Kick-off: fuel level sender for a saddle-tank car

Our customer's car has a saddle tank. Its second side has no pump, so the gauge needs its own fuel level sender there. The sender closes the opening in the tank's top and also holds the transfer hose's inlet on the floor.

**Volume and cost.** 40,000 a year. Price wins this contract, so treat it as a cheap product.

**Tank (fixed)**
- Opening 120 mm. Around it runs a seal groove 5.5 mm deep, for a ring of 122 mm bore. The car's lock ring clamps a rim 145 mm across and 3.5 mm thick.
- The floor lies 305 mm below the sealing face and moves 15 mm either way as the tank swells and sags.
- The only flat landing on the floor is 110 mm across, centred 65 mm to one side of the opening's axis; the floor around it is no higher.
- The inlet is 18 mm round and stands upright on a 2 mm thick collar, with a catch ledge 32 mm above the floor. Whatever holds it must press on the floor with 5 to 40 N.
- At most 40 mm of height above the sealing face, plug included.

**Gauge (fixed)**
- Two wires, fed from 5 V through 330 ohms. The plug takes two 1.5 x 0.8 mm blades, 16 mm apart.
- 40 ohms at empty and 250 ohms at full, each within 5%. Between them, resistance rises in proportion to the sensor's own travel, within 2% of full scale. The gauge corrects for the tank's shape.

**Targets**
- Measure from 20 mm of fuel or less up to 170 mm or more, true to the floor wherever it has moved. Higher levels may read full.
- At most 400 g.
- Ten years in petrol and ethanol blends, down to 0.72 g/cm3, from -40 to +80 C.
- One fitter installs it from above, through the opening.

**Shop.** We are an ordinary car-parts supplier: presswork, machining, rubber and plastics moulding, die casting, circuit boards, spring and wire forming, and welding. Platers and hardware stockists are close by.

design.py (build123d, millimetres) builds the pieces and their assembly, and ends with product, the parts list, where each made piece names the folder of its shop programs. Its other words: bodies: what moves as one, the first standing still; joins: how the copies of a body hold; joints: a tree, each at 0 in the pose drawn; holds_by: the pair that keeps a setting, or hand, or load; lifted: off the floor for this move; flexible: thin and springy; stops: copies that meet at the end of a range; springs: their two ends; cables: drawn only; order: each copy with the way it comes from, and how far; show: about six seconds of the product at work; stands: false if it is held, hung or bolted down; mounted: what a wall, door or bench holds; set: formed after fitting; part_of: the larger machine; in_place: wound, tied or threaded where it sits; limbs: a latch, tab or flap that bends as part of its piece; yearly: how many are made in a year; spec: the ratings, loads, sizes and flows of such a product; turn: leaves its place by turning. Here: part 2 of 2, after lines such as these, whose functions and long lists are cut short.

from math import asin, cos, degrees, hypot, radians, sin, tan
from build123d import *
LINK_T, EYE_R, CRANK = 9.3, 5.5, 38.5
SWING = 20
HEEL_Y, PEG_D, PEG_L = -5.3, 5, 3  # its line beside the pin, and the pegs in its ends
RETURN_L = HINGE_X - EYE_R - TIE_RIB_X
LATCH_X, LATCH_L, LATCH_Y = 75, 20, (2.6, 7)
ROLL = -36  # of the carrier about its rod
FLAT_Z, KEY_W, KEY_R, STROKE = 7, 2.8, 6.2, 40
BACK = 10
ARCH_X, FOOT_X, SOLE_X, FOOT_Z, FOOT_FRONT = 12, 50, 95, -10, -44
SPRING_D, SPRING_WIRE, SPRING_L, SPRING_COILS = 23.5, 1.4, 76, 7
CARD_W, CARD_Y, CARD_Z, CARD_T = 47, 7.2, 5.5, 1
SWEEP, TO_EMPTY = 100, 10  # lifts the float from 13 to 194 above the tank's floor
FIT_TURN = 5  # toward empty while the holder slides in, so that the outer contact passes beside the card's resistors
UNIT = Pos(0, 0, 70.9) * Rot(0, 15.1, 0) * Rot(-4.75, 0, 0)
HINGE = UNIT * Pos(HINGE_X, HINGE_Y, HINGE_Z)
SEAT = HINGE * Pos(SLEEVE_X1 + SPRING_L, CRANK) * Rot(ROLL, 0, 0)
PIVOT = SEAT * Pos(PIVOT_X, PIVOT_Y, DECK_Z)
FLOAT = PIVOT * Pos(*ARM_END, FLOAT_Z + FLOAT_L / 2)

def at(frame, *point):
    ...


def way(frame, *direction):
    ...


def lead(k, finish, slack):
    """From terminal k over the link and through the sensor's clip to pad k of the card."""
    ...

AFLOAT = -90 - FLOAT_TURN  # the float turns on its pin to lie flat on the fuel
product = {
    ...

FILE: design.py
    "joins": [
        ["Flange-1", "Terminal-1", "overmould"], ["Flange-1", "Terminal-2", "overmould"],
        ["Label-1", "Flange-1", "glue"],  # its own pressure-sensitive backing
        ["Hinge pin-1", "Flange-1", "stake"],  # the rivet's end is rolled over
        ["O-ring-1", "Flange-1", "rests"],
        ["Sensor housing-1", "Carrier-1", "snap"], ["Resistor card-1", "Sensor housing-1", "snap"],
        ["Wiper holder-1", "Wiper-1", "stake"], ["Float arm-1", "Wiper holder-1", "snap"],
        ["Contact-1", "Wiper-1", "stake"], ["Contact-2", "Wiper-1", "stake"],
        ["Float washer-1", "Float arm-1", "press"],  # pushed on: its teeth dish and bite the wire
    ],
    "joints": [
        {"name": "swing", "type": "hinge", "on": "flange", "moves": "link", "at": at(HINGE, 0, 0, 0), "axis": way(HINGE, 0, 0, -1),
         "range": [0, SWING], "lifted": True},
        {"name": "strut", "type": "slide", "on": "link", "moves": "carrier", "at": at(SEAT, 0, 0, 0), "axis": way(SEAT, -1, 0, 0), "range": [0, STROKE]},
        {"name": "level", "type": "hinge", "on": "carrier", "moves": "arm", "at": at(PIVOT, 0, 0, CARD_Z), "axis": way(PIVOT, 0, 0, 1),
         "range": [-TO_EMPTY, SWEEP - TO_EMPTY], "holds_by": "load", "lifted": True},
        {"name": "float", "type": "hinge", "on": "arm", "moves": "float", "at": at(FLOAT, 0, 0, 0), "axis": way(FLOAT, 0, 0, 1),
         "holds_by": "load", "lifted": True},
    ],
    "stops": [
        *[{"joint": "swing", "at": end, "between": ["Link-1", "Flange-1"]} for end in (0, SWING)],
        {"joint": "strut", "at": 0, "between": ["Carrier-1", "latch"]}, {"joint": "strut", "at": STROKE, "between": ["Carrier-1", "Link-1"]},
        *[{"joint": "level", "at": end, "between": ["Wiper holder-1", "Sensor housing-1"]} for end in (-TO_EMPTY, SWEEP - TO_EMPTY)],
    ],
    "springs": [{"copy": "Spring-1", "from": ["carrier", at(SEAT, 0, 0, 0)], "to": ["link", at(SEAT, -SPRING_L, 0, 0)]},
                {"copy": "Return spring-1", "from": ["link", at(HINGE, -EYE_R, HEEL_Y, 0)], "to": ["flange", at(HINGE, -EYE_R - RETURN_L, HEEL_Y, 0)]}],
    "limbs": [{"name": "latch", "of": "Link-1", "box": [[LATCH_X - 1, CRANK + LATCH_Y[0] - 0.6, 3], [LATCH_X + LATCH_L, CRANK + LATCH_Y[1] + 0.6, 13]],
               "at": at(HINGE * Pos(0, CRANK) * Rot(ROLL, 0, 0), LATCH_X + LATCH_L, 0, 9.7), "axis": way(SEAT, 0, 1, 0), "range": [0, 5]}],
    # The leads are soldered at both ends, and hang free over the link between fork and clip
    "cables": [lead(0, "#b9a06e plastic", [((42.5, -1.5, 30), (1, -0.2, 0.7))]),
               lead(1, "#aaa698 plastic", [((40, -15, 27), (1, -0.8, 0.5)), ((52, -17.5, 36), (1, 1, 0.7))])],
    "order": [
        {"group": "wiper", "steps": [{"put": ["Wiper-1"]}, {"put": ["Contact-1", "Contact-2"], "from": way(PIVOT, 0, 0, -1), "travel": 5},
                                     {"put": ["Wiper holder-1"], "from": way(PIVOT, 0, 0, 1), "travel": 10}]},
        {"group": "float", "steps": [{"put": ["Float arm-1"]}, {"put": ["Float-1"], "from": way(PIVOT, 0, 0, 1), "travel": 85},
                                     {"put": ["Float washer-1"], "from": way(PIVOT, 0, 0, 1), "travel": 15}]},
        {"group": "sensor", "steps": [{"put": ["Sensor housing-1"]},
                                      {"put": ["Resistor card-1"], "from": way(PIVOT, 0, -1, 0), "travel": 41},  # its leads go first
                                      {"put": ["@wiper"], "from": way(PIVOT, 0, -1, 0), "travel": 35,
                                       "turn": {"at": at(PIVOT, 0, 0, 0), "axis": way(PIVOT, 0, 0, -1), "angle": FIT_TURN}},
                                      {"put": ["@float"], "from": way(PIVOT, 0, 0, 1), "travel": 40}]},
        {"group": "strut", "steps": [{"put": ["Carrier-1"]}, {"put": ["@sensor"], "from": way(PIVOT, 0, 0, 1), "travel": 20},
                                     {"put": ["Spring-1"], "from": way(SEAT, -1, 0, 0), "travel": 140},
                                     {"put": ["Link-1"], "from": way(SEAT, -1, 0, 0), "travel": 65}]},
        {"put": ["Terminal-1", "Terminal-2"]},
        {"put": ["Flange-1"], "from": way(UNIT, -1, 0, 0), "travel": 100},  # moulded over them
        {"put": ["Return spring-1"], "from": way(UNIT, 1, 0, 0), "travel": 60},
        {"put": ["@strut"], "from": way(UNIT, 1, 0, 0), "travel": 40},
        {"put": ["Hinge pin-1"], "from": way(UNIT, 0, 0, 1), "travel": 50},
        {"put": ["Label-1"], "from": way(UNIT, -1, 0, 0), "travel": 35},
        {"put": ["O-ring-1"], "in_place": "threaded"},  # passed over float, foot and strut
    ],
    "show": [{"move": {"strut": STROKE / 2}, "seconds": 1},
             {"move": {"level": -TO_EMPTY, "float": AFLOAT + TO_EMPTY}, "seconds": 0.7},
             {"move": {"level": SWEEP - TO_EMPTY, "float": AFLOAT + TO_EMPTY - SWEEP}, "seconds": 2},
             {"move": {"level": 0, "float": 0}, "seconds": 1.5},
             {"move": {"strut": 0}, "seconds": 0.8}],
    "spec": {"volts": 5, "watts": 0.02,
             "loads": [{"on": "Carrier-1", "newtons": 40, "way": way(SEAT, -1, 0, 0), "at": at(SEAT, SOLE_X, (FOOT_FRONT + BACK) / 2, 0)}]},
}
